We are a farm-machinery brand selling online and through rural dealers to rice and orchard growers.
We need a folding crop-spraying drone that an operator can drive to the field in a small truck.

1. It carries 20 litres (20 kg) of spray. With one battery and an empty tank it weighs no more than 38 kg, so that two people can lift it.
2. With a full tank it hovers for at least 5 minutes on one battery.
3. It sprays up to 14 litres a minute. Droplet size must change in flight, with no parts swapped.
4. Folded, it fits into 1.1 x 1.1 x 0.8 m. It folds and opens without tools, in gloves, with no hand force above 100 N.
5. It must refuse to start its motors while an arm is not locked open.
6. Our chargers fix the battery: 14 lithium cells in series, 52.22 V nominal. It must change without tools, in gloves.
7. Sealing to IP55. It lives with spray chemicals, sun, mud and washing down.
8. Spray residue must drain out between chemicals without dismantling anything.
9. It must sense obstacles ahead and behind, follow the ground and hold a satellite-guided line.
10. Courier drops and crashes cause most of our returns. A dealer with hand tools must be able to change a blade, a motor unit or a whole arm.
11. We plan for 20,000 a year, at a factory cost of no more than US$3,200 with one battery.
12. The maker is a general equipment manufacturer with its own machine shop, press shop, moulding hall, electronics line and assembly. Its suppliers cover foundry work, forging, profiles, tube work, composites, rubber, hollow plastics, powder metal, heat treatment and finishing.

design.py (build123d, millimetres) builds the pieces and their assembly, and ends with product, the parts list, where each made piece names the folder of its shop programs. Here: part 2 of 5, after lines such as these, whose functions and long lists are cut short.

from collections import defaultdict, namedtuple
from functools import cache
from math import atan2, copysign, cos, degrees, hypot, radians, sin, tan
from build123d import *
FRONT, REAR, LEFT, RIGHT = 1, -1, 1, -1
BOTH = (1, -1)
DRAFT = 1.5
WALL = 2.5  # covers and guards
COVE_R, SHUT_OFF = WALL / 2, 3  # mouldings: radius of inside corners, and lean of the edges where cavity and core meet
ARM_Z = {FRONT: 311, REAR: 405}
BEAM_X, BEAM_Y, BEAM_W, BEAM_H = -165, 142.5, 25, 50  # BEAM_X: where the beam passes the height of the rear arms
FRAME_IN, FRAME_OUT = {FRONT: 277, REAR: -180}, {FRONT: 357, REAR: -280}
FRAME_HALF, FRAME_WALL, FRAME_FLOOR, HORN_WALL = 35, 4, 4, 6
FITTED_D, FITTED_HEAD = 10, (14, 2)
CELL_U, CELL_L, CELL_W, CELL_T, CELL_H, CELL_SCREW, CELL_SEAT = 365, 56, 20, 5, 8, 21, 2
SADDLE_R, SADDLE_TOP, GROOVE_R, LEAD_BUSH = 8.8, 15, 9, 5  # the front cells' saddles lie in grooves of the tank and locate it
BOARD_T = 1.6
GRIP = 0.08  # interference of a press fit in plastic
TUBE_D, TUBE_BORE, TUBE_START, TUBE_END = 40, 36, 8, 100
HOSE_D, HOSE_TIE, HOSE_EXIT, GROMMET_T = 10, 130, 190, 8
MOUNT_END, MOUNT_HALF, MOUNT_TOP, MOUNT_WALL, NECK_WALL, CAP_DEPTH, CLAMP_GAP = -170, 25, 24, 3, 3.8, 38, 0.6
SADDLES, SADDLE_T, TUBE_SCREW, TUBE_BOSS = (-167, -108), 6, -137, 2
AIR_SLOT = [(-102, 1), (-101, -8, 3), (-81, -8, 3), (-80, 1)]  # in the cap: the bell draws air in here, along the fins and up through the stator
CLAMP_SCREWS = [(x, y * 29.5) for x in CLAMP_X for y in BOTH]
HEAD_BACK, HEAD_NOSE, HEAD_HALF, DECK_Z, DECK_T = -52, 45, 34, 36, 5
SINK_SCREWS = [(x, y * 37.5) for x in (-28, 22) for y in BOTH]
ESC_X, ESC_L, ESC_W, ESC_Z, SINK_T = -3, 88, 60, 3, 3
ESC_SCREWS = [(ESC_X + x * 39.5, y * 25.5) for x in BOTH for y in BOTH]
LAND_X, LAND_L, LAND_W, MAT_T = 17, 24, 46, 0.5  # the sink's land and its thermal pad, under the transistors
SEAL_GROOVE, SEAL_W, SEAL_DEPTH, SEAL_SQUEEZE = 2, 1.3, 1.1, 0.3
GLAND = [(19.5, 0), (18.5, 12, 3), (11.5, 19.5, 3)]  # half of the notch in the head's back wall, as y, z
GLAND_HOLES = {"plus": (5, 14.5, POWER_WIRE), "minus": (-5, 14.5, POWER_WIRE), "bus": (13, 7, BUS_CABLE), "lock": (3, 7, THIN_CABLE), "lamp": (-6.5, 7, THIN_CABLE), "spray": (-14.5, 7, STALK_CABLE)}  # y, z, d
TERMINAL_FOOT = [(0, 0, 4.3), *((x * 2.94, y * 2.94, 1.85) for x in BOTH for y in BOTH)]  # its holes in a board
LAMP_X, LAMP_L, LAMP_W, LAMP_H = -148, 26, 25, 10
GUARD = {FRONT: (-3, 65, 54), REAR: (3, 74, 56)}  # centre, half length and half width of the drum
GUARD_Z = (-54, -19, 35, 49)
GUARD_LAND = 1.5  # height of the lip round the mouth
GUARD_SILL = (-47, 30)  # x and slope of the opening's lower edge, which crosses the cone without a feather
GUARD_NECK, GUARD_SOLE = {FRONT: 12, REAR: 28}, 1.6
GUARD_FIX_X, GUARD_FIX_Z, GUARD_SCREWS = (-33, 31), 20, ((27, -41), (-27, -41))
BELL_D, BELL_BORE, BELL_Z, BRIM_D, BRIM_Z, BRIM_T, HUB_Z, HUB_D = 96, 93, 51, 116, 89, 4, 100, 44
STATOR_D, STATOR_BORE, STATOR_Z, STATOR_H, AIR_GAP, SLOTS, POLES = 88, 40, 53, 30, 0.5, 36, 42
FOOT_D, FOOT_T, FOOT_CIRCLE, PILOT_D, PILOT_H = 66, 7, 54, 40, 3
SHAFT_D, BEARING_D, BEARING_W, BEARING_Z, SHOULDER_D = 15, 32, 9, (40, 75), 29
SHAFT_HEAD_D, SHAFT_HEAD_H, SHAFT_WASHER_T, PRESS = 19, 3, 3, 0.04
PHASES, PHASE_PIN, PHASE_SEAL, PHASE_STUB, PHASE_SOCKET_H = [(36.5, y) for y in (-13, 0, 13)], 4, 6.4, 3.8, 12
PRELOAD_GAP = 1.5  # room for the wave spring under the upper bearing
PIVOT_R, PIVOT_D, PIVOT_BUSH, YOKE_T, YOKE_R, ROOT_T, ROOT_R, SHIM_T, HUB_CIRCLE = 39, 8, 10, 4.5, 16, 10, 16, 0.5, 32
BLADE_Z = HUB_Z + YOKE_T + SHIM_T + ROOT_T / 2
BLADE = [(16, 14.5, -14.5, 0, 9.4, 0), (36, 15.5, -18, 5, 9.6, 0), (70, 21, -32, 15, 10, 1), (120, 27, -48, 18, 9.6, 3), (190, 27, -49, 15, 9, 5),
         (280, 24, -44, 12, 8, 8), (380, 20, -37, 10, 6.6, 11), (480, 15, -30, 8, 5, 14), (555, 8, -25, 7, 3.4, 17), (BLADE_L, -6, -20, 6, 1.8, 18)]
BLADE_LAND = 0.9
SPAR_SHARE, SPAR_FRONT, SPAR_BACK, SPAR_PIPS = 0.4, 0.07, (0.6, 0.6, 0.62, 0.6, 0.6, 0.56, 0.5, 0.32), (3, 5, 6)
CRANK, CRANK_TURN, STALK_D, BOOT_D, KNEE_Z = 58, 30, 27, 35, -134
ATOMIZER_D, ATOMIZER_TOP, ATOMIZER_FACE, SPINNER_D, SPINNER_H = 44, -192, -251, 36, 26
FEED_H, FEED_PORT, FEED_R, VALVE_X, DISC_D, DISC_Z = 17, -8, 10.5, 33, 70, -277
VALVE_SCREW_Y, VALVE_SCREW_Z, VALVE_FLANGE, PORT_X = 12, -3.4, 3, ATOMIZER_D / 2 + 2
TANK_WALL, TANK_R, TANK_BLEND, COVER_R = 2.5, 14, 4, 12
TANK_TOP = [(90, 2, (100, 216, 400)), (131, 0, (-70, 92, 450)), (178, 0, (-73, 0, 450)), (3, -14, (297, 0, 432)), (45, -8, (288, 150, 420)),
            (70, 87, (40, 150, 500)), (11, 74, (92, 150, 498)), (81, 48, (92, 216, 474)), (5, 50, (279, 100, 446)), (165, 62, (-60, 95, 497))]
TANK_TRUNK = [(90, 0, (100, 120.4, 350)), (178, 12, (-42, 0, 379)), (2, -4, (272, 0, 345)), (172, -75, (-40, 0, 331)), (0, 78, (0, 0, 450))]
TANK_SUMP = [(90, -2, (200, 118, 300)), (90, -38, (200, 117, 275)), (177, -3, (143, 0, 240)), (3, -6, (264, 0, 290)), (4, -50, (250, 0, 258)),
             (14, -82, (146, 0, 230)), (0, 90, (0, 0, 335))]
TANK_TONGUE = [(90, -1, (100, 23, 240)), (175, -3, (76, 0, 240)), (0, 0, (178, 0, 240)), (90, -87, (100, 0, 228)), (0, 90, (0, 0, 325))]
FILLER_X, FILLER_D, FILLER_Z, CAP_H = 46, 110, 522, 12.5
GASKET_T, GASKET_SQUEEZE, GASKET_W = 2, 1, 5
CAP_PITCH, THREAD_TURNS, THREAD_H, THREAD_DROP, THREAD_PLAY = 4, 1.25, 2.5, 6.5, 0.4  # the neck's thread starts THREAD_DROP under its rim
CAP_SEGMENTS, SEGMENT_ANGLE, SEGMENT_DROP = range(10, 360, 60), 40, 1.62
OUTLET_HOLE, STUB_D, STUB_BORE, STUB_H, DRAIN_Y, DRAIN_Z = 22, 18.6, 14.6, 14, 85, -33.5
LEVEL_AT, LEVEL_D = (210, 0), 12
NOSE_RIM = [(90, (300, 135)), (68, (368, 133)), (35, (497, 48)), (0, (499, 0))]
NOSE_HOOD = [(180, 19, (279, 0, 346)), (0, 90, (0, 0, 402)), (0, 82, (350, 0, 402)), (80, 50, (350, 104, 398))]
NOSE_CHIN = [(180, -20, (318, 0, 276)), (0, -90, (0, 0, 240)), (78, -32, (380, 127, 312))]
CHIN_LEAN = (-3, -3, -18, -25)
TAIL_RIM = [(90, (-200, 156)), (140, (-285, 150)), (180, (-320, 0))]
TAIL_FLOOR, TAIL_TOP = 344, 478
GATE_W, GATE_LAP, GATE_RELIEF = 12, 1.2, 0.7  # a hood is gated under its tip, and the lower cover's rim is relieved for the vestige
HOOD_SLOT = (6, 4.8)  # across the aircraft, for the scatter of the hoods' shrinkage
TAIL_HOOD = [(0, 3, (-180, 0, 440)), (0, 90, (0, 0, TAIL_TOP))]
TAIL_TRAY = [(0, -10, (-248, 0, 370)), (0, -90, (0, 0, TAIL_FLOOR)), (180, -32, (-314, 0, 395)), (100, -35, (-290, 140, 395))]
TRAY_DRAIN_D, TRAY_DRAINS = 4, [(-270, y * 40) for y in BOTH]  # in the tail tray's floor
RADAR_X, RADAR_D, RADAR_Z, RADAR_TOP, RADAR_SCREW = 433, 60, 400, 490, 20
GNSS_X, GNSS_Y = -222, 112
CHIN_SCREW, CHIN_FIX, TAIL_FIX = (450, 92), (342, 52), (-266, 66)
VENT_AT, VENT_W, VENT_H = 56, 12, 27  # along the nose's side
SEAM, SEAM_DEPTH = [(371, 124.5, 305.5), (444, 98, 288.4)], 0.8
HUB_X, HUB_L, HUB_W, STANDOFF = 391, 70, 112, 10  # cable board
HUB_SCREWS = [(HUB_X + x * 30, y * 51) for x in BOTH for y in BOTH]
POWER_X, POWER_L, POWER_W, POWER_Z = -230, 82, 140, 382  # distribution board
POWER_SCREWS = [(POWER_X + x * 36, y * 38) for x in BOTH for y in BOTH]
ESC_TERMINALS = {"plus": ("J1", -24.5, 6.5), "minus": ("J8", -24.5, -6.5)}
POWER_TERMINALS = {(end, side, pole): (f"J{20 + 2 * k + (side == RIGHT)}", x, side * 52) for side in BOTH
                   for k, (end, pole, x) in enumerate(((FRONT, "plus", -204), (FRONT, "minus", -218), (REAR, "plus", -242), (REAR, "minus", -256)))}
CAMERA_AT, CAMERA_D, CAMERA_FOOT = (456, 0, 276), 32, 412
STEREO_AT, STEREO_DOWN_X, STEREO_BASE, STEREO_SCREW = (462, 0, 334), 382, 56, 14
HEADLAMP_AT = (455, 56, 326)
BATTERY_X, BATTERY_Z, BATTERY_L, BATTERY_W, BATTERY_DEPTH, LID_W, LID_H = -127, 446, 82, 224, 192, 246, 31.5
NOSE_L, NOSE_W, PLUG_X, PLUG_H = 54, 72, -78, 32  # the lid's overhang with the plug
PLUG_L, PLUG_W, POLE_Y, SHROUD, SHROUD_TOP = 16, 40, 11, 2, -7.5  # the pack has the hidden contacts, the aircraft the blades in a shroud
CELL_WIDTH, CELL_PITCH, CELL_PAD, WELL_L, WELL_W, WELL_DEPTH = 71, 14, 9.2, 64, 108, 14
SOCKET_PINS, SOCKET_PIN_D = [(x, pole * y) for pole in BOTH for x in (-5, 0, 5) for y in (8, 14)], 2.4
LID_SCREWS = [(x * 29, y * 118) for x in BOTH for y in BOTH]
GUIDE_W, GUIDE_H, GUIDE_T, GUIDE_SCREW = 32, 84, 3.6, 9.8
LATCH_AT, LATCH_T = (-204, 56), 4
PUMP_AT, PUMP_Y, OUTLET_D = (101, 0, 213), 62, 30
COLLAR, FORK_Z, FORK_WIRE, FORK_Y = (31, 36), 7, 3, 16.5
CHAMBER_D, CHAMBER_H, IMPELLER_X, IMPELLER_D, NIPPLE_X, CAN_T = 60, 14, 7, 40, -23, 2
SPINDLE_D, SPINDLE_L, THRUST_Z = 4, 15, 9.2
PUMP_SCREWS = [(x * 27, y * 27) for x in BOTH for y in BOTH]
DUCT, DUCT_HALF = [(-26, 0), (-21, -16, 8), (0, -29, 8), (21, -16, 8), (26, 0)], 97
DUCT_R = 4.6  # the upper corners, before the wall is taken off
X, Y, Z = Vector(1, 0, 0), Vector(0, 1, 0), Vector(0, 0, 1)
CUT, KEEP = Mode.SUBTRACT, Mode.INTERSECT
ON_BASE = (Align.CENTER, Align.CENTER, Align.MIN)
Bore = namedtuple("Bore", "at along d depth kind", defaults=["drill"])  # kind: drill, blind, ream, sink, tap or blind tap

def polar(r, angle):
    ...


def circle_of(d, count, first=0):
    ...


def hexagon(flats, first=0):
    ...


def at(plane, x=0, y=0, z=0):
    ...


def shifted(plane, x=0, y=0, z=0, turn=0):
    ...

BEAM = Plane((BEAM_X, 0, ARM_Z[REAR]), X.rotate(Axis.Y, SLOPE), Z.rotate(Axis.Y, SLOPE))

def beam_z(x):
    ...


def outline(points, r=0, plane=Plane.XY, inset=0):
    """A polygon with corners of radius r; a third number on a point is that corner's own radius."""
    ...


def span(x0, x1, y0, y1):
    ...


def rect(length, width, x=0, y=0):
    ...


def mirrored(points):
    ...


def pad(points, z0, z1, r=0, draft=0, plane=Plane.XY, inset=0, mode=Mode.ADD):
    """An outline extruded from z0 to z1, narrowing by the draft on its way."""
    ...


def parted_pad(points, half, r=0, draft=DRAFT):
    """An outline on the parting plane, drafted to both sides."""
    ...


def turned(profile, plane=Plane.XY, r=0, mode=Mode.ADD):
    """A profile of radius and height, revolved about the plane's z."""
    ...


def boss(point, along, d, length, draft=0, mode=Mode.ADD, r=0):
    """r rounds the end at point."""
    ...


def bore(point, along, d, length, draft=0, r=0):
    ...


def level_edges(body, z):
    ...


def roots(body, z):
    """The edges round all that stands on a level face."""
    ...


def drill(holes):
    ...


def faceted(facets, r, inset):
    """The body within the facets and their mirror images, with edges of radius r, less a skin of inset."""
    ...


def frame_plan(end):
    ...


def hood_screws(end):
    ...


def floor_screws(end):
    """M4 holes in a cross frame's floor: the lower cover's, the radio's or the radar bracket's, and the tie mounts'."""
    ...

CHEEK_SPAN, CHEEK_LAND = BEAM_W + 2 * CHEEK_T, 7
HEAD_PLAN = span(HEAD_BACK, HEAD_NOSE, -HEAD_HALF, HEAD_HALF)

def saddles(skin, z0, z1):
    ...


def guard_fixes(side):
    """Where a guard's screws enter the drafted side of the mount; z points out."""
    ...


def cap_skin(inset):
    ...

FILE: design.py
def lamp_window():
    with BuildPart() as window:
        pad(rect(LAMP_L + 0.2, LAMP_W + 0.2, LAMP_X), MOUNT_WALL - CAP_DEPTH, -CAP_DEPTH, 7, 3)
    return window.part


def make_clamp_cap():
    with BuildPart() as cap:
        add(cap_skin(0))
        for x, y in CLAMP_SCREWS:
            pad(rect(12, 13, x, y - copysign(1, y)), -CLAMP_GAP, -6, 3, 0.7)
            bore((x, y, -6), Z, 5, 6, 3)
        add(cap_skin(MOUNT_WALL), mode=CUT)
        add(saddles(cap_skin(1), -CLAMP_GAP, -CAP_DEPTH))
        bore((MOUNT_END - 1, 0, 0), X, TUBE_D, 1 - MOUNT_END - TUBE_END)
        pad(AIR_SLOT, -30, 30, plane=Plane.XZ, mode=CUT)
        pad(rect(12, 12, SADDLES[1]), MOUNT_WALL - CAP_DEPTH, -10, 0, -3, mode=CUT)  # way for the lamp's lead
        add(lamp_window(), mode=CUT)
    return cap.part


def lens_skin(inset):
    with BuildPart() as skin:
        pad(rect(LAMP_L, LAMP_W), 1.5, inset - MOUNT_WALL - LAMP_H, 7, 2, inset=inset)
        fillet(skin.edges().group_by(Axis.Z)[0], 5 - inset)
    return skin.part


def make_lamp_lens():
    """z = 0 is the cap's floor, inside."""
    with BuildPart() as lens:
        add(lens_skin(0))
        pad(rect(LAMP_L + 4, LAMP_W + 4), 0, 1.5, 8)
        add(lens_skin(2), mode=CUT)
    return lens.part


def seal_ring(width, z0, z1, draft=0):
    """A band under the middle of the head's wall."""
    with BuildPart() as ring:
        pad(HEAD_PLAN, z0, z1, 7, draft, inset=(MOUNT_WALL - width) / 2)
        pad(HEAD_PLAN, z0, z1, 7, -draft, inset=(MOUNT_WALL + width) / 2, mode=CUT)
    return ring.part


def sink_casting():
    """Its rim lies metal to metal on the mount, which takes a share of the controller's 15 W out into the rotor's wash"""
    with BuildPart() as sink:
        pad(HEAD_PLAN, 0, -SINK_T, 7, 3, inset=-1)
        for x, y in SINK_SCREWS:
            pad(rect(9, 11, x, y - copysign(1, y)), 0, -SINK_T, 4, 3)
        for y in (-28, -20, -12, 12, 20, 28):
            pad(rect(72, 2.6, ESC_X + 6, y), -SINK_T, -SINK_T - 13, 1, 2)
        for x, y in ESC_SCREWS:
            boss((x, y, 0), Z, 7, ESC_Z, 3)
        pad(rect(LAND_L + 0.4, LAND_W + 0.4, LAND_X), 0, ESC_Z - MAT_T, 2, 3)
        fillet([edge for face in sink.faces().filter_by(Axis.Z) for wire in face.inner_wires() for edge in wire.edges()], 0.8)
        add(seal_ring(SEAL_GROOVE, 0, -SEAL_DEPTH, 5), mode=CUT)
    return sink.part


def make_controller_seal():
    """A bead for the sink's groove with a gland for the leads, in one piece. Drawn free"""
    with BuildPart() as seal:
        add(seal_ring(SEAL_W, -SEAL_DEPTH, SEAL_SQUEEZE))
        half = [(y + SEAL_SQUEEZE, z + SEAL_SQUEEZE * (z > 0), *r) for y, z, *r in GLAND]
        pad([*half, *((-y, *rest) for y, *rest in half[::-1])], HEAD_BACK - 0.5, HEAD_BACK + MOUNT_WALL + 0.5, plane=Plane.YZ)
        for y, z, d in GLAND_HOLES.values():
            bore((HEAD_BACK - 1, y, z), X, d - 0.2, MOUNT_WALL + 2)
    return seal.part


SINK_HOLES = [Bore((x, y, 0), -Z, 3.4, SINK_T + 1) for x, y in SINK_SCREWS] + [Bore((x, y, ESC_Z), -Z, 3, ESC_Z + SINK_T + 1, "tap") for x, y in ESC_SCREWS]


def make_controller_sink():
    with BuildPart() as sink:
        add(sink_casting())
        drill(SINK_HOLES)
    return sink.part


def oval(x, a, b, z):
    return Face(Wire([Edge.make_ellipse(a, b, Plane((x, 0, z)))]))


def guard_wells(side, inset):
    """Their floors are rounded as far as the screw heads leave room."""
    with BuildPart() as wells:
        for fix in guard_fixes(side):
            boss(at(fix, z=WALL - inset), fix.z_dir, 8 + 1.6 * inset, 30, -3, r=0 if inset else 1.1)
        for x, z in GUARD_SCREWS:
            boss((x, side * ((5 if side == LEFT else 12) - inset), z), Y * side, 7 + 1.6 * inset, 50, -1, r=0 if inset else 0.7)
    return wells.part


def guard_skin(end, side, inset):
    centre, a, b = GUARD[end]
    foot, low, high, top = GUARD_Z
    mouth = oval(0, BELL_D / 2 + 1 - 1.2 * inset, BELL_D / 2 - inset, top - GUARD_LAND * inset / WALL)
    with BuildPart() as skin:
        loft([oval(0, 3.1, 3, foot - 1 + inset), oval(0, 33 - 0.5 * inset, 28 - 0.5 * inset, foot + inset), oval(centre, a - 3 - inset, b - 3 - inset, low - 6 + 0.4 * inset),
              oval(centre, a - inset, b - inset, low + 2), oval(centre, a - inset, b - inset, high - 0.4 * inset), mouth], ruled=True)
        if inset:
            fillet(level_edges(skin, high - 0.4 * inset), WALL)
            extrude(mouth, GUARD_LAND * inset / WALL, dir=Z)
        add(guard_wells(side, inset), mode=CUT)
        if inset == WALL:
            fillet(skin.edges(Select.NEW), COVE_R)
    return skin.part


def guard_openings(end, side):
    """For the mount, and for the neck of the aerial or stalk."""
    half, low, high = MOUNT_HALF + 0.6, -CAP_DEPTH - 1, MOUNT_TOP + 1
    lean = (half - 5) * tan(radians(SHUT_OFF))
    with BuildPart() as openings:
        pad([(-side, low - 6 - lean), (side * half, low - 5), (side * half, high - 6), (side * (half - 6), high), (-side, high + lean)], -100, -36, plane=Plane.YZ)
        split(bisect_by=Plane((GUARD_SILL[0], 0, low), z_dir=Z.rotate(Axis.X, side * SHUT_OFF).rotate(Axis.Y, -GUARD_SILL[1])))
        pad(hexagon(GUARD_NECK[end] + 0.1), GUARD_Z[0] - 3, GUARD_Z[0] + 5)
    return openings.part


def guard_half(end, side):
    with BuildPart() as guard:
        add(guard_skin(end, side, 0))
        add(guard_skin(end, side, WALL), mode=CUT)
        if end == REAR:  # a thicker floor bears knocks on the stalk
            turned([(0, -1.1 - GUARD_SOLE), (24, -0.2 - GUARD_SOLE), (27, 0.5), (0, 0.5)], Plane.XY.offset(GUARD_Z[0]))
        pad(span(-100, 100, 0, side * 100), -100, 100, mode=KEEP)
        for x, z in GUARD_SCREWS:
            boss((x, 0, z), Y * side, 7, 3.5 if side == LEFT else 10.5, -1)
            bore((x, 0, z), Y * side, 3.3 if side == LEFT else 2.4, 10, 0.6)
        add(guard_openings(end, side), mode=CUT)
        for fix in guard_fixes(side):
            bore(fix.origin, fix.z_dir, 3.4, WALL, -2)
    return guard.part


def make_front_guard_left():
    return guard_half(FRONT, LEFT)


def make_front_guard_right():
    return guard_half(FRONT, RIGHT)


def make_rear_guard_left():
    return guard_half(REAR, LEFT)


def make_rear_guard_right():
    return guard_half(REAR, RIGHT)


# ---------------------------------------------------------------- Lift motor and rotor

BASE_TOP, BASE_BOTTOM, LOWER_SEAT = BEARING_Z[1] + BEARING_W, DECK_Z - PILOT_H, BEARING_Z[0] + BEARING_W
STATOR_SEAT, PILOT_SEAT = STATOR_BORE - 0.04, PILOT_D - 0.1
BEARING_SEAT, SLIDING_SEAT, UPPER_SEAT = BEARING_D - 0.02, BEARING_D + 0.01, BEARING_Z[1] - PRELOAD_GAP  # 6002 bearings: N7 for the lower, which takes the thrust, H7 for the upper, which floats on a spring
BASE_HOLES = [Bore((x, y, DECK_Z), Z, 5, FOOT_T + 2, "tap") for x, y in circle_of(FOOT_CIRCLE, 4, 45)]
FOOT_TOP = DECK_Z + FOOT_T


def base_casting():
    with BuildPart() as base:
        turned([(15.7, BASE_BOTTOM), (20.3, BASE_BOTTOM), (20.5, DECK_Z - 0.4, 0.8), (FOOT_D / 2 + 0.7, DECK_Z - 0.4), (FOOT_D / 2 + 0.4, FOOT_TOP), (22, FOOT_TOP, 1), (21.7, STATOR_Z + 0.4), (20.9, STATOR_Z + 0.4), (20.3, BASE_TOP),
                (15.7, BASE_TOP), (15.3, UPPER_SEAT + 0.4), (14.2, UPPER_SEAT + 0.4), (13.4, LOWER_SEAT - 0.4), (15.1, LOWER_SEAT - 0.4)])
    return base.part


def make_stator_base():
    seat, upper, way = BEARING_SEAT / 2, SLIDING_SEAT / 2, SHOULDER_D / 2
    with BuildPart() as base:
        turned([(seat, BASE_BOTTOM + 0.5), (seat + 0.5, BASE_BOTTOM), (PILOT_SEAT / 2 - 0.5, BASE_BOTTOM), (PILOT_SEAT / 2, BASE_BOTTOM + 0.5), (PILOT_SEAT / 2, DECK_Z), (FOOT_D / 2, DECK_Z),
                (FOOT_D / 2, FOOT_TOP), (22, FOOT_TOP, 1), (21.7, STATOR_Z), (STATOR_SEAT / 2, STATOR_Z), (STATOR_SEAT / 2, BASE_TOP - 0.5), (STATOR_SEAT / 2 - 0.5, BASE_TOP), (upper + 0.5, BASE_TOP), (upper, BASE_TOP - 0.5),
                (upper, UPPER_SEAT), (way, UPPER_SEAT), (way, LOWER_SEAT), (seat, LOWER_SEAT)])
        drill(BASE_HOLES)
    return base.part


SPIGOT_D, SPIGOT_Z = BELL_BORE + 0.08, BRIM_Z - 5
BELL_HOLES = [Bore((x, y, HUB_Z), -Z, 5, 10, "tap") for x, y in circle_of(HUB_CIRCLE, 4, 45)] + [Bore((x * PIVOT_R, 0, BRIM_Z + BRIM_T), -Z, 7, BRIM_T) for x in BOTH]


def bell_casting():
    top = BRIM_Z + BRIM_T
    with BuildPart() as bell:
        turned([(7.1, BASE_TOP), (9.9, BASE_TOP), (10.6, HUB_Z - 8, 1), (20.5, HUB_Z - 8), (23, BRIM_Z + 0.8), (43.4, BRIM_Z + 0.8, 1), (43.9, SPIGOT_Z), (46.9, SPIGOT_Z), (47.1, BRIM_Z - 0.4, 0.8),
                (BRIM_D / 2, BRIM_Z - 0.4), (BRIM_D / 2 - 0.3, top, 2), (26, top, 2), (HUB_D / 2, HUB_Z), (6.6, HUB_Z)])
        for k in (1, 2, 3, 4, 6, 7, 8, 9):  # the spokes between the vents pump air through the stator
            pad(mirrored([(29, 5.5), (41.5, 9.5)]), top, BRIM_Z - 1, 2.5, -3, shifted(Plane.XY, turn=36 * k), mode=CUT)
    return bell.part


def make_motor_bell():
    with BuildPart() as bell:
        add(bell_casting())
        turned([(SPIGOT_D / 2 - 0.5, SPIGOT_Z), (70, SPIGOT_Z), (70, BRIM_Z), (SPIGOT_D / 2, BRIM_Z), (SPIGOT_D / 2, SPIGOT_Z + 0.5)], mode=CUT)
        bore((0, 0, BASE_TOP), Z, SHAFT_D, HUB_Z - BASE_TOP)
        drill(BELL_HOLES)
    return bell.part


def make_rotor_ring():
    with BuildPart() as ring:
        turned([(BELL_BORE / 2, BELL_Z), (BELL_D / 2, BELL_Z), (BELL_D / 2, BRIM_Z), (BELL_BORE / 2 + 0.5, BRIM_Z), (BELL_BORE / 2, BRIM_Z - 0.5)])
    return ring.part


SHAFT_END = BEARING_Z[0] + 1
SHAFT_PROFILE = [(SHAFT_D / 2 - 0.5, SHAFT_END), (SHAFT_D / 2, SHAFT_END + 0.5), (SHAFT_D / 2, BASE_TOP), ((SHAFT_D + PRESS) / 2, BASE_TOP + 1), ((SHAFT_D + PRESS) / 2, HUB_Z),
                 (SHAFT_HEAD_D / 2, HUB_Z), (SHAFT_HEAD_D / 2, HUB_Z + SHAFT_HEAD_H)]
SHAFT_HOLE = Bore((0, 0, SHAFT_END), Z, 6, 13, "blind tap")


def make_motor_shaft():
    with BuildPart() as shaft:
        turned([(0, SHAFT_END), *SHAFT_PROFILE, (0, HUB_Z + SHAFT_HEAD_H)])
        drill([SHAFT_HOLE])
    return shaft.part


SPACER_D, SPACER_WALL, SPACER_L = 19, 1.5, BEARING_Z[1] - LOWER_SEAT


def make_bearing_spacer():
    with BuildPart() as spacer:
        Cylinder(SPACER_D / 2, SPACER_L, align=ON_BASE)
        Hole(SPACER_D / 2 - SPACER_WALL)
    return spacer.part


YOKE_H = BLADE_Z - HUB_Z
YOKE_HOLES = ([Bore((0, 0, 0), Z, SHAFT_HEAD_D + 0.1, YOKE_H + 1, "ream")] + [Bore((x * PIVOT_R, 0, 0), Z, PIVOT_D, YOKE_T + 1, "ream") for x in BOTH]
              + [Bore((x, y, 0), Z, 5.5, YOKE_H + 1) for x, y in circle_of(HUB_CIRCLE, 4, 45)])


def yoke_casting():
    with BuildPart() as yoke:
        reach = PIVOT_R + YOKE_R
        pad(mirrored([(-reach, 13.5, 15), (0, 25, 24), (reach, 13.5, 15)]), 0, YOKE_T, 0, 3)
        boss((0, 0, YOKE_T), Z, HUB_D - 1, YOKE_H - YOKE_T, 3)
        fillet(yoke.faces().filter_by(Axis.Z).sort_by(Axis.Z)[1].inner_wires()[0].edges(), 0.8)
        bore((0, 0, 0), Z, SHAFT_HEAD_D - 1.4, YOKE_H, -3)
        for x, y in circle_of(HUB_CIRCLE, 4, 45):
            bore((x, y, 0), Z, 4, YOKE_H, -3)
        for k in range(4):
            pad(rect(6, 11, 15.2), YOKE_H, YOKE_T, 2, 4, shifted(Plane.XY, turn=90 * k), mode=CUT)
        fillet([edge for floor in yoke.faces().filter_by(Axis.Z).sort_by(SortBy.AREA)[:4] for edge in floor.edges()], 0.8)
    return yoke.part


def make_blade_clamp():
    with BuildPart() as yoke:
        add(yoke_casting())
        drill(YOKE_HOLES)
    return yoke.part


def blade_line(row, hand, face, front=0, back=1):
    """Points along the chord of a section: face 1 is its back, -1 its belly, 0 its camber line."""
    x, lead, trail, pitch, thick, rise = row
    points = []
    for t in (front + (back - front) * share for share in (0, 0.04, 0.12, 0.3, 0.5, 0.75, 1)):
        y, fullness = lead + (trail - lead) * t, 3.5 * t ** 0.5 * (1 - t) ** 2
        camber = 0.14 * (lead - trail) * t * (1 - t) * min(pitch / 6, 1)
        points.append(Vector(x, hand * y, rise + y * tan(radians(pitch)) + camber + face * (BLADE_LAND + (thick - BLADE_LAND) * fullness) / 2))
    return points


def blade_curve(points):
    return Edge.make_spline(points, parameters=[0, 0.06, 0.15, 0.32, 0.51, 0.75, 1])


def blade_section(row, hand, share=1, *chord):
    back, belly = blade_line(row, hand, share, *chord), blade_line(row, hand, -share, *chord)
    return Face(Wire([blade_curve(back), Edge.make_line(back[-1], belly[-1]), blade_curve(belly), Edge.make_line(belly[0], back[0])]))


@cache
def blade_form(hand):
    """From its pivot; hand 1 turns anticlockwise seen from above. It pulls 4.2 kN at full thrust, 19 MPa in the eye's net section."""
    with BuildPart() as form:
        loft([blade_section(row, hand) for row in BLADE])
        parted_pad(mirrored([(-ROOT_R, ROOT_R, 15), (22, ROOT_R, 4)]), ROOT_T / 2)
        bore((0, 0, -ROOT_T / 2), Z, PIVOT_BUSH, ROOT_T)
    return form.part


@cache
def blade_spar(hand):
    """A blade is too thick for one shot: the spar is moulded first, and the skin is fused round it while its pips keep it in the middle"""
    with BuildPart() as spar:
        loft([blade_section(row, hand, SPAR_SHARE, SPAR_FRONT, back) for row, back in zip(BLADE, SPAR_BACK)], ruled=True)
        parted_pad(mirrored([(3 - ROOT_R, ROOT_R - 3, 10.5), (20, ROOT_R - 3, 2)]), SPAR_SHARE * ROOT_T / 2 + 0.1, 0, 0.6)
        for row in (BLADE[k] for k in SPAR_PIPS):
            middle, top = (blade_line(row, hand, face, 0.2)[0] for face in (0, 1))
            way = Z.rotate(Axis.X, hand * (row[3] - 5))
            half = (top - middle).dot(way) + 0.15
            turned([(0, half), (1.4, half), (2, 0), (1.4, -half), (0, -half)], Plane(middle + X * 2.5, X, way))
        bore((0, 0, -ROOT_T / 2), Z, PIVOT_BUSH, ROOT_T)
    return spar.part


def blade(hand):
    with BuildPart() as skin:
        add(blade_form(hand))
        add(blade_spar(hand), mode=CUT)
    return skin.part


def make_blade_spar_ccw():
    return blade_spar(1)


def make_blade_spar_cw():
    return blade_spar(-1)


def make_blade_ccw():
    return blade(1)


def make_blade_cw():
    return blade(-1)


# ---------------------------------------------------------------- Stalk and atomizer

STALK_SCREW = 13  # above the motor's face
STALK_TIES = [(11.5, -80), (-14, -168), (-CRANK - 11, -208)]  # x and z of the screws that join the halves
HOSE_WAY = ((VALVE_X - CRANK + 1, 0, -218), Z, HOSE_D + 6, 44)
HOSE_WINDOW = mirrored([(-204.5, 4, 5), (-182.5, 10, 5.5)])  # z, y; it blunts the rim of the hose's way


def hose_window():
    with BuildPart() as window:
        pad(HOSE_WINDOW, -10, 10, plane=Plane((HOSE_WAY[0][0], 0, 0), Z, X))
    return window.part


def stalk_skin(inset):
    neck, foot, sole, axis = GUARD_NECK[REAR] / 2, GUARD_Z[0], GUARD_Z[0] - GUARD_SOLE, Plane((-CRANK, 0, 0))
    with BuildPart() as skin:
        with BuildLine():
            FilletPolyline((0, 0, -90), (0, 0, KNEE_Z), (6 - CRANK, 0, ATOMIZER_TOP - 22), radius=30)
        with BuildSketch(Plane((0, 0, -90), Y, Z)):
            Circle(STALK_D / 2 - inset)
        sweep()
        turned([(0, foot + 6), (neck - 0.5 - inset, foot + 6), (neck - 0.5 - inset, sole - 0.7 - inset), (BOOT_D / 2 - inset, sole - 1 - inset), (BOOT_D / 2 - inset, -94), (STALK_D / 2 - 1 - inset, -108), (0, -108)])
        turned([(0, ATOMIZER_TOP - inset), (ATOMIZER_D / 2 - inset, ATOMIZER_TOP - 2 - inset, 12 - inset), (ATOMIZER_D / 2 - inset, ATOMIZER_FACE + 0.5), (0, ATOMIZER_FACE + 0.5)], axis)
    return skin.part


def stalk_bosses(side):
    with BuildPart() as bosses:
        for x, z in STALK_TIES:
            boss((x, 0, z), Y * side, 7.6, ATOMIZER_D / 2, -1)
        add(stalk_skin(1), mode=KEEP)
    return bosses.part


def stalk_half(side):
    neck, foot, face = GUARD_NECK[REAR] / 2, GUARD_Z[0], Plane((-CRANK, 0, ATOMIZER_FACE))
    with BuildPart() as stalk:
        add(stalk_skin(0))
        turned([(0, foot + 1.9), (neck + 3.5, foot + 2.2), (neck + 3.5, foot + 5), (0, foot + 5.5)])
        pad(hexagon(2 * neck, CRANK_TURN), foot - GUARD_SOLE - 1.8, foot + 3)
        add(stalk_skin(WALL), mode=CUT)
        for z in (4, 20):  # ribs that centre the motor
            turned([(SPINNER_D / 2, z), (20.5, z - 0.3), (20.5, z + 2.3), (SPINNER_D / 2, z + 2)], face)
        boss(at(face, 0, side * SPINNER_D / 2, STALK_SCREW), Y * side, 7, 2.5)
        pad(span(-150, 100, 0, side * 100), -300, 0, mode=KEEP)
        add(stalk_bosses(side))
        for x, z in STALK_TIES:
            bore((x, 0, z), Y * side, 3.2 if side == LEFT else 2.4, ATOMIZER_D, -0.6)
            if side == LEFT:
                bore((x, WALL, z), Y, 5.8, ATOMIZER_D, -0.6)
        bore(*HOSE_WAY)
        add(hose_window(), mode=CUT)
        bore(at(face, 0, 0, STALK_SCREW), Y * side, 3.4, ATOMIZER_D)
    return stalk.part


def make_stalk_left():
    return stalk_half(LEFT)


def make_stalk_right():
    return stalk_half(RIGHT)


def make_feed_piece():
    """Under the atomizer motor's face (z = 0): leads the liquid from the valve to the middle of the disc."""
    with BuildPart() as feed:
        boss((0, 0, 0), -Z, ATOMIZER_D, FEED_H, 2)
        bore((0, 0, -FEED_H), Z, ATOMIZER_D - 5, FEED_H - WALL, 1)
        pad([(-5.7, 0), (-5.2, FEED_PORT - 5.3, 5), (5.2, FEED_PORT - 5.3, 5), (5.7, 0)], FEED_R, PORT_X, plane=Plane.YZ)
        for y in (side * VALVE_SCREW_Y for side in BOTH):
            pad([(y - 3.4, 0), (y - 3.1, 2 * VALVE_SCREW_Z, 3), (y + 3.1, 2 * VALVE_SCREW_Z, 3), (y + 3.4, 0)], PORT_X - 11, PORT_X, plane=Plane.YZ)
            bore((PORT_X, y, VALVE_SCREW_Z), -X, 2.5, 9, 0.6)
        boss((FEED_R, 0, 0), -Z, 11.8, FEED_H + 3, 3)
        bore((PORT_X, 0, FEED_PORT), -X, 7, 6)
        bore((PORT_X - 6, 0, FEED_PORT), -X, 5.4, PORT_X - 6 - FEED_R, 1)
        bore((FEED_R, 0, -FEED_H - 3), Z, 6.4, FEED_H, 0.7)
        bore((0, 0, 0), -Z, 8, WALL)
        for y in BOTH:
            bore((0, y * 12.5, 0), -Z, 3.4, WALL)
    return feed.part


def make_atomizer_disc():
    """A toothed rim, and a ring of pins inside it as the first stage. The shaft's two flats drive it."""
    with BuildPart() as disc:
        pad([polar(DISC_D / 2 - 2 * (k % 4 > 1), 2.5 * k) for k in range(144)], 0, 2)
        boss((0, 0, 2), Z, 9.6, 3)
        with Locations((0, 0, 2)), PolarLocations(27, 18):
            Box(4, 1.4, 3, align=ON_BASE)
        with BuildSketch():
            Circle(2.55)
            Rectangle(6, 4.1, mode=KEEP)
        extrude(amount=5, mode=CUT)
    return disc.part


# ---------------------------------------------------------------- Tank and pumps

def tank_seat():
    """The facet under the tank's shoulders, which lies on the load cells."""
    normal = (BEAM.z_dir * -1 + Y * tan(radians(1))).normalized()
    return degrees(atan2(normal.Y, normal.X)), degrees(atan2(normal.Z, hypot(normal.X, normal.Y))), tuple(at(BEAM, CELL_U, BEAM_Y, BEAM_H / 2 + CELL_H))


OUTLET_Z, LEVEL_Z = PUMP_AT[2] + 2, 228


@cache
def tank_skin(inset):
    with BuildPart() as skin:
        add(faceted(TANK_TOP + [tank_seat()], TANK_R, inset))
        for facets, r in ((TANK_TRUNK, TANK_R), (TANK_SUMP, TANK_R), (TANK_TONGUE, 7)):
            add(faceted(facets, r, inset))
            fillet(skin.edges(Select.NEW), TANK_BLEND + inset)
        boss((FILLER_X, 0, FILLER_Z), -Z, FILLER_D - 2 * inset, 40)
        fillet(skin.edges(Select.NEW), 3 + inset)
        turned([(0, inset), (OUTLET_D / 2 - inset, inset, 2.7 - 0.1 * inset), (OUTLET_D / 2 - inset, 30), (0, 30)], Plane((PUMP_AT[0], 0, OUTLET_Z)))
        fillet(skin.edges(Select.NEW), 3 + inset)
        turned([(0, inset), (20 - inset, inset, 7 - inset), (20 - inset, 25), (0, 25)], Plane((*LEVEL_AT, LEVEL_Z)))
        fillet(skin.edges(Select.NEW), 3 + inset)
        for side in BOTH:
            r, end = GROOVE_R + inset, at(BEAM, CELL_U, side * (BEAM_Y - 2.5), BEAM_H / 2 + SADDLE_TOP - GROOVE_R)
            turned([(0, -r), (0.97 * r, -r, 0.9 * r), (r + 2.7, 90), (0, 90)], Plane(end, -BEAM.z_dir, Y * side), mode=CUT)
    return skin.part


TANK_HOLES = [Bore((PUMP_AT[0], 0, OUTLET_Z), Z, OUTLET_HOLE, 9), Bore((*LEVEL_AT, LEVEL_Z), Z, LEVEL_D + 4, 9)]

def thread_ridge(root, crest, z, first, angle):
    """A piece of the cap's right-hand thread, on a helix that has the height z at the angle 0."""
    start, sunk = shifted(Plane.XY, z=z + CAP_PITCH * first / 360, turn=first), root + copysign(0.5, root - crest)
    with BuildPart() as ridge:
        sweep(outline(mirrored([(sunk, 1.34), (crest, 0.5, 0.4)]), plane=Plane(start.origin, start.x_dir, -start.y_dir)),
              start.location * Edge.make_helix(CAP_PITCH, CAP_PITCH * angle / 360, root), is_frenet=True)
    return ridge.part


def tank_form():
    """With the neck's thread, and the collar behind which a fork holds the pumps"""
    with BuildPart() as form:
        add(tank_skin(0))
        add(Pos(FILLER_X, 0) * thread_ridge(FILLER_D / 2, FILLER_D / 2 + THREAD_H, FILLER_Z - THREAD_DROP, 5, 360 * THREAD_TURNS))
        pad(rect(*COLLAR, PUMP_AT[0]), OUTLET_Z, PUMP_AT[2] + FORK_Z - FORK_WIRE / 2, 12)
    return form.part


def make_tank():
    with BuildPart() as tank:
        add(tank_form())
        add(tank_skin(TANK_WALL), mode=CUT)
        drill(TANK_HOLES)
    return tank.part


CAP_BORE, SEGMENT_Z = FILLER_D / 2 + THREAD_H + THREAD_PLAY, -GASKET_T - THREAD_DROP - SEGMENT_DROP


def cap_window(first):
    """Over a segment of the cap's thread, outside the gasket."""
    floor, inner, start = SEGMENT_Z + CAP_PITCH * (first + SEGMENT_ANGLE / 2) / 360, FILLER_D / 2 + THREAD_PLAY, shifted(Plane.XY, turn=first - 2)
    lean = (WALL + 1 - floor) * tan(radians(SHUT_OFF))
    with BuildPart() as window:
        revolve(outline([(inner - 0.1, floor), (CAP_BORE + 0.1, floor), (CAP_BORE + 0.3, WALL + 1), (inner - 0.1 - lean, WALL + 1)], plane=Plane(start.origin, start.x_dir, -start.y_dir)), Axis.Z, SEGMENT_ANGLE + 4)
        for way, angle in ((1, first - 0.5), (-1, first + SEGMENT_ANGLE + 0.5)):
            split(bisect_by=Plane((0, 0, floor), z_dir=(Y * way).rotate(Axis.X, way * SHUT_OFF).rotate(Axis.Z, angle)))
    return window.part


def make_tank_cap():
    """A screw cap; z = 0 is the underside of its top. Its thread is six segments under windows, so that the mould needs no unscrewing core"""
    rim = FILLER_D / 2 - GASKET_W + 0.2
    with BuildPart() as cap:
        turned([(1.5, 0), (rim - 2, 0), (rim - 1.8, -4), (rim - 0.05, -4), (rim, 0), (CAP_BORE - 0.15, 0), (CAP_BORE + 0.05, -CAP_H), (CAP_BORE + 3, -CAP_H), (CAP_BORE + 2.7, WALL, 2), (1.5, WALL)])
        for x, y in circle_of(10, 4):  # 16 litres of air a minute come in past the umbrella valve
            bore((x, y, 0), Z, 3, WALL)
        for x, y in circle_of(2 * CAP_BORE + 5.6, 6):
            boss((x, y, -CAP_H), Z, 4, CAP_H - 1, 2)
        add([cap_window(first) for first in CAP_SEGMENTS], mode=CUT)
        add([thread_ridge(CAP_BORE, CAP_BORE - THREAD_H, SEGMENT_Z, first, SEGMENT_ANGLE) for first in CAP_SEGMENTS])
    return cap.part


def duct_room(side):
    with BuildPart() as room:
        pad(DUCT, -side * DUCT_HALF, 0, DUCT_R, 0.6, Plane.XZ, 2.2)
    return room.part


def fork_ways():
    with BuildPart() as ways:
        for side in BOTH:
            pad(span(side * (FORK_Y - FORK_WIRE / 2), side * 25, FORK_Z - FORK_WIRE / 2 - 0.2, FORK_Z + FORK_WIRE / 2), -90, 18, plane=Plane.YZ)
    return ways.part


def pump_housing_moulding():
    """Two chambers on one suction duct, with the socket for the tank's outlet between them."""
    with BuildPart() as housing:
        pad(rect(CHAMBER_D + 10, 2 * DUCT_HALF), 0, -WALL, 6)
        pad(rect(*COLLAR), 0, 11.5, 12, 1, inset=-3.2)
        for side in BOTH:
            boss((0, side * PUMP_Y, 0), Z, CHAMBER_D + 8.4, CHAMBER_H, 1)
            for u, v in PUMP_SCREWS:
                boss((u, side * PUMP_Y + v, 0), Z, 9.4, CHAMBER_H, 1)
        fillet(roots(housing, 0), 0.7)  # the plate overhangs the chambers by 0.8
        pad(DUCT, -DUCT_HALF, DUCT_HALF, plane=Plane.XZ)
        fillet([edge for edge in level_edges(housing, -WALL) if edge.length > 2 * DUCT_HALF - 1], COVE_R)
        pad(rect(*COLLAR), 0, 11.5, 12, -0.6, inset=-0.1, mode=CUT)
        add(fork_ways(), mode=CUT)
        boss((0, 0, 0), Z, STUB_D + 0.15, STUB_H, 0.6)
        bore((0, 0, STUB_H), -Z, STUB_BORE + 0.25, STUB_H + 4, 0.55)
        for side in BOTH:
            y = side * PUMP_Y
            boss((0, side * DRAIN_Y, -20), -Z, 17, -20 - DRAIN_Z, 1)  # for a drain plug, where the duct's floor is lowest
            add(duct_room(side), mode=CUT)
            bore((0, side * DRAIN_Y, DRAIN_Z), Z, 9.8, 13, 1)
            for u, v in PUMP_SCREWS:
                bore((u, y + v, CHAMBER_H), -Z, 2.9, CHAMBER_H - 1, 0.6)
            bore((0, y, 0), Z, CHAMBER_D - 2 * CHAMBER_H * tan(radians(1)), CHAMBER_H, -1, COVE_R)
            bore((0, y, CHAMBER_H), -Z, CHAMBER_D + 5, 1.6)  # seat of the O-ring 60 x 2
            with BuildSketch(Plane((IMPELLER_X, y, 0))):  # the inlet, with a bridge that traps the spindle
                Circle(8.5)
                Circle(4, mode=CUT)
                Rectangle(2.4, 20, mode=CUT)
            extrude(amount=-4, mode=CUT)
            boss((IMPELLER_X, y, 0), Z, 7.6, 1.7, 2)
            bore((IMPELLER_X, y, CHAMBER_H - SPINDLE_L - 0.3), Z, SPINDLE_D + 0.15, 4, -1)
    return housing.part


DRAIN_HOLES = [Bore((0, side * DRAIN_Y, DRAIN_Z), Z, 12, 13, "tap") for side in BOTH]


def make_pump_housing():
    with BuildPart() as housing:
        add(pump_housing_moulding())
        drill(DRAIN_HOLES)
    return housing.part


def make_duct_plug():
    with BuildPart() as plug:
        pad(DUCT, 0, 2)
        pad(DUCT, 0, -2, DUCT_R, 3, inset=2.25)
    return plug.part


def make_pump_wall():
    """Parts the wet chamber (below z = 0) from the motor, and carries the spindle and the outlet"""
    with BuildPart() as wall:
        pad(rect(CHAMBER_D + 8, CHAMBER_D + 8), 0, CAN_T, 7)
        turned(span(CHAMBER_D / 2 - 2.1, CHAMBER_D / 2 - 0.3, -3, 0))
        boss((IMPELLER_X, 0, 0), -Z, 9, CHAMBER_H - THRUST_Z - 1, 1)
        bore((IMPELLER_X, 0, 0), -Z, SPINDLE_D - PRESS, 5)
        boss((NIPPLE_X, 0, CAN_T), Z, 8.6, 12, 1.5)
        bore((NIPPLE_X, 0, 0), Z, 6, CAN_T + 12, 0.6)
        for x, y in PUMP_SCREWS:
            bore((x, y, 0), Z, 3.8, CAN_T)
    return wall.part


def make_impeller():
    """z = 0 is the chamber's floor"""
    with BuildPart() as impeller:
        boss((0, 0, 6), Z, IMPELLER_D, 2)
        boss((0, 0, 6), -Z, 11, 4, 1)
        turned(span(15 - GRIP / 2, 17, 8, 11))
        for k in range(6):
            pad([(8, 0), (14, -2), (18.2, -6.5), (19, -4.8), (15, -0.4), (8.4, 1.8)], 6, 0.4, 0, 1, shifted(Plane.XY, turn=60 * k))
        bore((0, 0, 0), Z, 7, 12)
    return impeller.part


# ---------------------------------------------------------------- Nose and tail covers

RIM_Z = {end: ARM_Z[end] + FRAME_HALF for end in BOTH}
FLOOR_Z = {end: ARM_Z[end] - FRAME_HALF for end in BOTH}
BOSS_Z = {end: FLOOR_Z[end] + FRAME_FLOOR + 4 for end in BOTH}
CHIN_FLOOR = NOSE_CHIN[1][2][2]
TIP_X = {FRONT: NOSE_RIM[-1][1][0], REAR: TAIL_RIM[-1][1][0]}


def rim_facets(rim, end, elevations):
    return [(bearing, elevation, (*point, RIM_Z[end])) for (bearing, point), elevation in zip(rim, elevations)]


@cache
def hood_skin(end, inset):
    below = [(0, -90, (0, 0, RIM_Z[end] - 30))]
    with BuildPart() as skin:
        if end == FRONT:
            add(faceted(rim_facets(NOSE_RIM, end, (14, 14, 26, 36)) + NOSE_HOOD + below, COVER_R, inset))
            boss((RADAR_X, 0, RADAR_Z - inset), -Z, RADAR_D + 4 - 2 * inset, 45, -8, r=COVE_R)
            if not inset:
                fillet(skin.edges(Select.NEW), COVE_R)
        else:
            add(faceted(rim_facets(TAIL_RIM, end, (14, 14, 10)) + TAIL_HOOD + below, COVER_R, inset))
            pad(rect(2 * NOSE_L + 4, NOSE_W + 4, BATTERY_X - BATTERY_L / 2), RIM_Z[end] - 40, TAIL_TOP + 5, 8, -1, inset=-inset, mode=CUT)
            if inset == WALL:
                fillet(skin.edges(Select.NEW), COVE_R)
        split(bisect_by=Plane.XY.offset(RIM_Z[end]))
    return skin.part


def hood(end):
    """A faceted dome with flat wings that close the cross frame out to the hinges."""
    rim = RIM_Z[end]
    with BuildPart() as cover:
        add(hood_skin(end, 0))
        pad(rect(1100, 600), rim, rim + WALL)  # trimmed to the wings once the dome's foot is rounded
        fillet(roots(cover, rim + WALL), COVE_R)
        pad(frame_plan(end), rim, rim + 2 * WALL, 5, inset=1, mode=KEEP)
        add(hood_skin(end, 0))
        add(hood_skin(end, WALL), mode=CUT)
        with BuildSketch(Plane.XY.offset(rim)):
            with Locations(*hood_screws(end)):
                SlotOverall(*HOOD_SLOT, rotation=90)
        extrude(amount=WALL, mode=CUT)
    return cover.part


def make_nose_hood():
    with BuildPart() as bosses:
        for side in BOTH:
            foot = (CHIN_SCREW[0], side * CHIN_SCREW[1], RIM_Z[FRONT])
            boss(foot, Z, 6.5, 45, -0.6)
            pad(rect(2, 10, foot[0], foot[1] + side * 6), RIM_Z[FRONT], RIM_Z[FRONT] + 30, 0, -1)
            bore(foot, Z, 2.4, 45, 0.6)
        add(hood_skin(FRONT, 1), mode=KEEP)
    with BuildPart() as cover:
        add(hood(FRONT))
        add(bosses.part)
        bore((RADAR_X, 0, RADAR_Z), -Z, 18, WALL)
        for side in BOTH:
            bore((RADAR_X, side * RADAR_SCREW, RADAR_Z), -Z, 4.5, WALL)
    return cover.part


def make_tail_hood():
    with BuildPart() as ribs:  # they carry the latch's post
        for length, width in ((70, 1.6), (1.6, 60)):
            pad(rect(length, width, *LATCH_AT), TAIL_TOP - 16, TAIL_TOP, 0, -0.6)
        add(hood_skin(REAR, 1), mode=KEEP)
    with BuildPart() as cover:
        add(hood(REAR))
        add(ribs.part)
        pad(rect(26, 62, BATTERY_X + PLUG_X), RIM_Z[REAR], RIM_Z[REAR] + WALL, 4, mode=CUT)
        for side in BOTH:
            bore((GNSS_X, side * GNSS_Y, TAIL_TOP), -Z, 12.4, WALL)
        boss((*LATCH_AT, TAIL_TOP), Z, 7.8, LATCH_T + 0.5, 0.5)
        boss((*LATCH_AT, TAIL_TOP - 1), -Z, 7.8, 16, 1)
        bore((*LATCH_AT, TAIL_TOP - 17), Z, 3.15, 23, 0.6)
    return cover.part


@cache
def tray_skin(end, inset):
    above = [(0, 90, (0, 0, RIM_Z[end] + 30))]
    facets = rim_facets(NOSE_RIM, end, CHIN_LEAN) + NOSE_CHIN if end == FRONT else rim_facets(TAIL_RIM, end, (-4, -5, -6)) + TAIL_TRAY
    x, y = CHIN_FIX if end == FRONT else TAIL_FIX
    with BuildPart() as skin:
        add(faceted(facets + above, COVER_R, inset))
        split(bisect_by=Plane.XY.offset(RIM_Z[end]), keep=Keep.BOTTOM)
        for side in BOTH:
            bore((x, side * y, FLOOR_Z[end] - WALL + inset), -Z, 10 + 2 * inset, 50, -1, 0 if inset else 1.1)
            if inset == WALL:
                fillet(skin.edges(Select.NEW), COVE_R)
            if end == FRONT:
                pad(rect(9, 30, CHIN_SCREW[0], side * (CHIN_SCREW[1] + 10.5)), RIM_Z[end] - WALL + inset, CHIN_FLOOR - 5, 4, -1, inset=-inset, mode=CUT)
                if inset == WALL:
                    fillet([edge for edge in skin.edges(Select.NEW) if edge.center().Z < RIM_Z[end] - 0.1], COVE_R)
    return skin.part


def frame_notch(end):
    """What a lower cover leaves free for its cross frame, as x, z."""
    x, lean = FRAME_OUT[end], (2 * FRAME_HALF + 1) * tan(radians(SHUT_OFF))
    return [(x, FLOOR_Z[end]), (x + end * lean, RIM_Z[end] + 1), (x - end * 120, RIM_Z[end] + 1), (x - end * 120, FLOOR_Z[end])]


def tray(end):
    with BuildPart() as cover:
        add(tray_skin(end, 0))
        add(tray_skin(end, WALL), mode=CUT)
        pad(frame_notch(end), -200, 200, plane=Plane.XZ, mode=CUT)
        pad(rect(2 * GATE_LAP + 0.8, GATE_W + 3, TIP_X[end]), RIM_Z[end] - GATE_RELIEF, RIM_Z[end], 0, -10, mode=CUT)
        drill([Bore((x, y, FLOOR_Z[end]), -Z, 4.5, WALL) for x, y in floor_screws(end)[:2]])
    return cover.part


# y, z and diameter of the windows for the pilot camera, the stereo pair and the lamps
CHIN_WINDOWS = [(0, CAMERA_AT[2], 42)] + [(side * y, z, d) for side in BOTH for y, z, d in ((STEREO_BASE / 2, STEREO_AT[2] - 3, 15), (*HEADLAMP_AT[1:], 22))]


def chin_windows():
    with BuildPart() as windows:
        for y, z, d in CHIN_WINDOWS:
            boss((CAMERA_FOOT + 15, y, z), X, d - 1, 100, -1)
        pad(span(-13, 13, CHIN_FLOOR - 6, CAMERA_AT[2]), CAMERA_AT[0] - 20, CAMERA_FOOT + 115, 0, -1, Plane.YZ)  # the camera looks straight down through this slot
    return windows.part


def vent_plane(side):
    """On the chin's side at its rim; z points out and y up."""
    bearing, (x, y) = NOSE_RIM[1]
    level, up = polar(1, CHIN_LEAN[1])
    out = Vector(*polar(level, side * bearing), up)
    return shifted(Plane((x, side * y, RIM_Z[FRONT]), Z.cross(out), out), -side * VENT_AT)


def chin_vent(side):
    top, foot = (VENT_W / 2 + way * (VENT_H + 1) / 2 * tan(radians(SHUT_OFF)) for way in BOTH)
    with BuildPart() as notch:
        pad([(-top, 1), (-foot, -VENT_H, 4), (foot, -VENT_H, 4), (top, 1)], 0.5, -WALL - 1, plane=vent_plane(side))
    return notch.part


def chin_seams():
    with BuildPart() as seams:
        pad(rect(1.6, 300, SEAM[0][0]), CHIN_FLOOR - 1, SEAM[0][2])
        add(tray_skin(FRONT, SEAM_DEPTH), mode=CUT)
        for side in BOTH:
            loft([outline([(side * (y + u), z + w) for u, w in ((2, 0), (-SEAM_DEPTH, 0), (0.3 - SEAM_DEPTH, -4))], plane=Plane.YZ.offset(x)) for x, y, z in SEAM])
    return seams.part


def make_nose_chin():
    with BuildPart() as cover:
        add(tray(FRONT))
        add([chin_windows(), chin_seams(), *(chin_vent(side) for side in BOTH)], mode=CUT)
        for side in BOTH:
            for x, y, d in ((STEREO_DOWN_X - 3, STEREO_BASE / 2, 14), (STEREO_DOWN_X, STEREO_SCREW, 3.4), (CAMERA_FOOT, 12, 3.4)):
                bore((x, side * y, CHIN_FLOOR), Z, d, WALL)
    return cover.part


def make_tail_tray():
    with BuildPart() as cover:
        add(tray(REAR))
        for x, y in TRAY_DRAINS:
            bore((x, y, TAIL_FLOOR), Z, TRAY_DRAIN_D, WALL, -DRAFT)
    return cover.part


# ---------------------------------------------------------------- Battery

def case_skin(inset):
    with BuildPart() as skin:
        pad(rect(BATTERY_L, BATTERY_W), 0, inset - BATTERY_DEPTH, 8, 0.8, inset=inset)
        fillet(level_edges(skin, inset - BATTERY_DEPTH), COVE_R + WALL - inset)
    return skin.part


def make_battery_case():
    with BuildPart() as case:
        add(case_skin(0))
        for x, reach in ((-20, 3), (0, 9), (20, 3)):  # the middle rib runs in the guide
            pad(rect(4.6, BATTERY_W + 2 * reach, x), -1.5, -150, 0, 0.55)
            fillet(case.edges(Select.NEW), COVE_R)
        pad(LID_PLAN, 0, -WALL, 6)
        fillet(roots(case, -WALL), 0.9)  # the rim overhangs the long sides by 1
        for y in range(-75, 76, 30):
            pad(rect(BATTERY_L + 1.6, 4.6, 0, y), -1, -170, 0, 0.55)
        for x in BOTH:
            for y in BOTH:
                pad(rect(14, 22, x * 30.5, y * 95), 2 - BATTERY_DEPTH, -BATTERY_DEPTH - 14, 5, 2)
                with BuildPart(mode=CUT) as hollow:
                    pad(rect(9, 17, x * 30.5, y * 95), -BATTERY_DEPTH - 14, -BATTERY_DEPTH, 2.5, 2)
                    fillet(level_edges(hollow, -BATTERY_DEPTH), COVE_R)
        for y in range(-60, 61, 30):
            pad(rect(62, 2, 0, y), 1 - BATTERY_DEPTH, -BATTERY_DEPTH - 2.5, 0, 2)
        add(case_skin(WALL), mode=CUT)
        pad(rect(PLUG_L + 0.2, PLUG_W + 0.2, PLUG_X), 0, -WALL, 2, mode=CUT)
        for x, y in LID_SCREWS + [(PLUG_X, y * PLUG_SCREW) for y in BOTH]:
            bore((x, y, 0), -Z, 3.2, WALL)
    return case.part


LID_PLAN = mirrored([(BATTERY_L / 2 + 1, LID_W / 2), (-BATTERY_L / 2 - 1, LID_W / 2), (-BATTERY_L / 2 - 1, NOSE_W / 2), (-BATTERY_L / 2 - NOSE_L, NOSE_W / 2)])
HANDLE_Y, PLUG_SCREW, BUTTON_AT, LIGHTS = 70, 25, (25, 72), [(25, -64 - 9 * k) for k in range(4)]


def lid_skin(inset):
    with BuildPart() as skin:
        pad(LID_PLAN, 0, LID_H - inset, 6, DRAFT, inset=inset)
        fillet(skin.edges().group_by(Axis.Z)[-1], 3.5 - inset)
        pad(rect(WELL_L, WELL_W), LID_H - WELL_DEPTH - inset, LID_H + 1, 8, -3, inset=-inset, mode=CUT)  # with the handle, 33 x 110 for a gloved hand
        fillet(roots(skin, LID_H - inset), COVE_R)
        fillet(level_edges(skin, LID_H - WELL_DEPTH - inset), COVE_R + inset)
    return skin.part


def make_battery_lid():
    with BuildPart() as lid:
        add(lid_skin(0))
        add(lid_skin(WALL), mode=CUT)
        for x, y in LID_SCREWS + [(PLUG_X, y * PLUG_SCREW) for y in BOTH]:
            boss((x, y, 0), Z, 6, LID_H - 2, -0.6)
            bore((x, y, 0), Z, 2.45, 24, 0.6)
        for y in BOTH:
            bore((0, y * HANDLE_Y, LID_H), -Z, 3.8, WALL)
        bore((*BUTTON_AT, LID_H), -Z, 12.6, WALL)
        for place in LIGHTS:  # charge lights
            bore((*place, LID_H), -Z, 4.6, WALL)
    return lid.part


HANDLE_ARCH = [(HANDLE_Y + 9, 0), (HANDLE_Y + 9, 4), (HANDLE_Y - 6, 4), (HANDLE_Y - 12, 23, 8)], [(HANDLE_Y - 15, 19, 4), (HANDLE_Y - 9, 0)]


def make_battery_handle():
    """An arched strap in the XY plane, feet on y = 0"""
    outer, inner = HANDLE_ARCH
    with BuildPart() as handle:
        pad([*outer, *((-p[0], *p[1:]) for p in (inner + outer)[::-1]), *inner], -9, 9)
        pad([(-9, -1), (-8.4, 24), (8.4, 24), (9, -1)], -90, 90, plane=Plane.ZY, mode=KEEP)
        for x in BOTH:
            boss((x * HANDLE_Y, 3, 0), Y, 8, 9, 1)
            bore((x * HANDLE_Y, 0, 0), Y, 2.7, 12, -0.6)
    return handle.part


def make_battery_guide():
    """On the beam's inner face (z = 0); y runs down from its top, on which the battery rests"""
    plate = span(-GUIDE_W / 2, GUIDE_W / 2, 0, GUIDE_H)
    with BuildPart() as guide:
        pad(plate, 0, GUIDE_T, inset=-5)
        for x in BOTH:
            pad([(x * 4, 0), (x * 15, 0), (x * 15, 3), (x * 5.5, 3.5), (x * 5.3, GUIDE_H - 2), (x * 2.3, GUIDE_H - 2), (x * 2.3, 3)], GUIDE_T, 16, 0, 0.6, inset=0.05)
        fillet(roots(guide, GUIDE_T), COVE_R)
        pad(plate, 0, 16, 2, 0.6, mode=KEEP)
        for x in BOTH:
            screw = Vector(x * GUIDE_SCREW, BATTERY_Z - WALL - beam_z(BATTERY_X))
            bore(screw, Z, 4.5, GUIDE_T, -0.6)
            bore(screw + Z * GUIDE_T, Z, 8, COVE_R, -3)
    return guide.part


def make_battery_latch():
    """A turn button on the tail hood, whose two ribs are its grip"""
    with BuildPart() as latch:
        pad(span(-11.5, 11.5, -31, 16), 0, LATCH_T, 5, 2)
        for x in BOTH:
            pad(rect(2.6, 37, x * 9.6, -7.5), LATCH_T, LATCH_T + 8, 1, 2)
        bore((0, 0, 0), Z, 8.1, LATCH_T, -0.5)
    return latch.part


# ---------------------------------------------------------------- Circuit boards, bare

def board(length, width, x, screws, pins=(), pin_d=0, terminals=()):
    with BuildPart() as bare:
        pad(rect(length, width, x), 0, BOARD_T, 4)
        drill([Bore((u, v, 0), Z, d, BOARD_T) for places, d in ((screws, 3.2), (pins, pin_d)) for u, v in places]
              + [Bore((u + du, v + dv, 0), Z, d, BOARD_T) for _, u, v in terminals for du, dv, d in TERMINAL_FOOT])
    return bare.part


def make_motor_controller():
    return board(ESC_L, ESC_W, ESC_X, ESC_SCREWS, PHASES, PHASE_STUB, ESC_TERMINALS.values())


def make_distribution_board():
    return board(POWER_L, POWER_W, POWER_X, POWER_SCREWS, [(BATTERY_X + PLUG_X + x, y) for x, y in SOCKET_PINS], SOCKET_PIN_D, POWER_TERMINALS.values())


def make_cable_board():
    return board(HUB_L, HUB_W, HUB_X, HUB_SCREWS)


# ---------------------------------------------------------------- Standard parts and bought units

HEADS = {"ISO4762": {3: (5.5, 3), 4: (7, 4), 5: (8.5, 5), 6: (10, 6)}, "ISO7380": {3: (5.7, 1.65), 4: (7.6, 2.2), 5: (9.5, 2.75), 6: (10.5, 3.3), 8: (14, 4.4)},
         "TAPPING": {2.9: (5.5, 2.4), 3.5: (6.6, 2.9)}}
NUTS = {5: (8, 4.7, 6.2), 6: (10, 4.5, 6), 8: (13, 6.8, 9.2)}
SHOULDER_SCREWS = {8: (6, 11, 13, 5.5), 10: (8, 13, 16, 7)}  # thread, its length, head, its height


def screw_size(standard):
    kind, size = standard.split()
    return kind, *(float(v) for v in size.lstrip("M").split("x"))


def make_screw(standard):
    kind, d, length = screw_size(standard)
    with BuildPart() as screw:
        head, high = HEADS[kind][d] if kind in HEADS else (d, 0)
        tip = [(0.1 * d, -length), (d / 2, 0.8 * d - length)] if kind == "TAPPING" else [(0.38 * d, -length), (d / 2, 0.12 * d - length)]
        crown = [(head / 2, 0.9 * high), (0.45 * head, high)] if kind == "ISO4762" else [(head / 2, 0.2 * high), (0.42 * head, 0.6 * high), (0.26 * head, high)]
        turned([(0, -length), *tip, (d / 2, 0), *([(head / 2, 0), *crown] if high else []), (0, high)])
        pad(hexagon((0.65 if high else 0.5) * d), high, high - 0.4 * d, mode=CUT)
    return screw.part


def make_nut(d, flats, high, top=0):
    with BuildPart() as nut:
        pad(hexagon(flats), 0, high)
        if top:
            boss((0, 0, high), Z, 0.94 * flats, top - high, 20)
        bore((0, 0, 0), Z, d, max(high, top))
    return nut.part


def make_ring(inside, outside, length):
    with BuildPart() as ring:
        turned(span(inside / 2, outside / 2, 0, length))
    return ring.part


def make_latch_spring():
    """A bowed washer, drawn as it is when free: its ends lie 0.3 inside the latch."""
    with BuildPart() as spring:
        with BuildSketch(Plane.YZ):
            with BuildLine():
                for z in (0, 0.2):
                    ThreePointArc((-7.6, z - 0.32), (0, z + 0.3), (7.6, z - 0.32))
                for y in BOTH:
                    Line((y * 7.6, -0.32), (y * 7.6, -0.12))
            make_face()
        extrude(amount=8, both=True)
        turned(span(4.2, 7.5, -1, 1), mode=KEEP)
    return spring.part


def make_shoulder_screw(d, grip):
    """ISO 7379. A hinge pin's shoulder ends inside the fork, so the nut draws the lugs onto the bushes' flanges and sets the fold's friction."""
    thread, length, head, high = SHOULDER_SCREWS[d]
    with BuildPart() as pin:
        turned([(0, -grip - length), (thread / 2, -grip - length), (thread / 2, -grip), (d / 2 - 0.4, -grip), (d / 2 - 0.02, 0.5 - grip), (d / 2 - 0.02, 0), (head / 2, 0), (head / 2, high), (0, high)])
        pad(hexagon(d / 2), high, high - 0.4 * d, mode=CUT)
    return pin.part


def make_sleeve_nut():
    """From under its head. It ends just inside the outer cheek, so that its screw cannot crush the beam."""
    (head, high), r, length = FITTED_HEAD, FITTED_D / 2 - 0.01, CHEEK_SPAN - 0.25
    with BuildPart() as nut:
        turned([(0, -high), (head / 2, -high, 1), (head / 2, 0), (r, 0), (r, length - 0.6), (r - 0.6, length), (0, length)])
        pad(hexagon(5), -high, 2, mode=CUT)
        drill(SLEEVE_NUT_HOLES)
    return nut.part
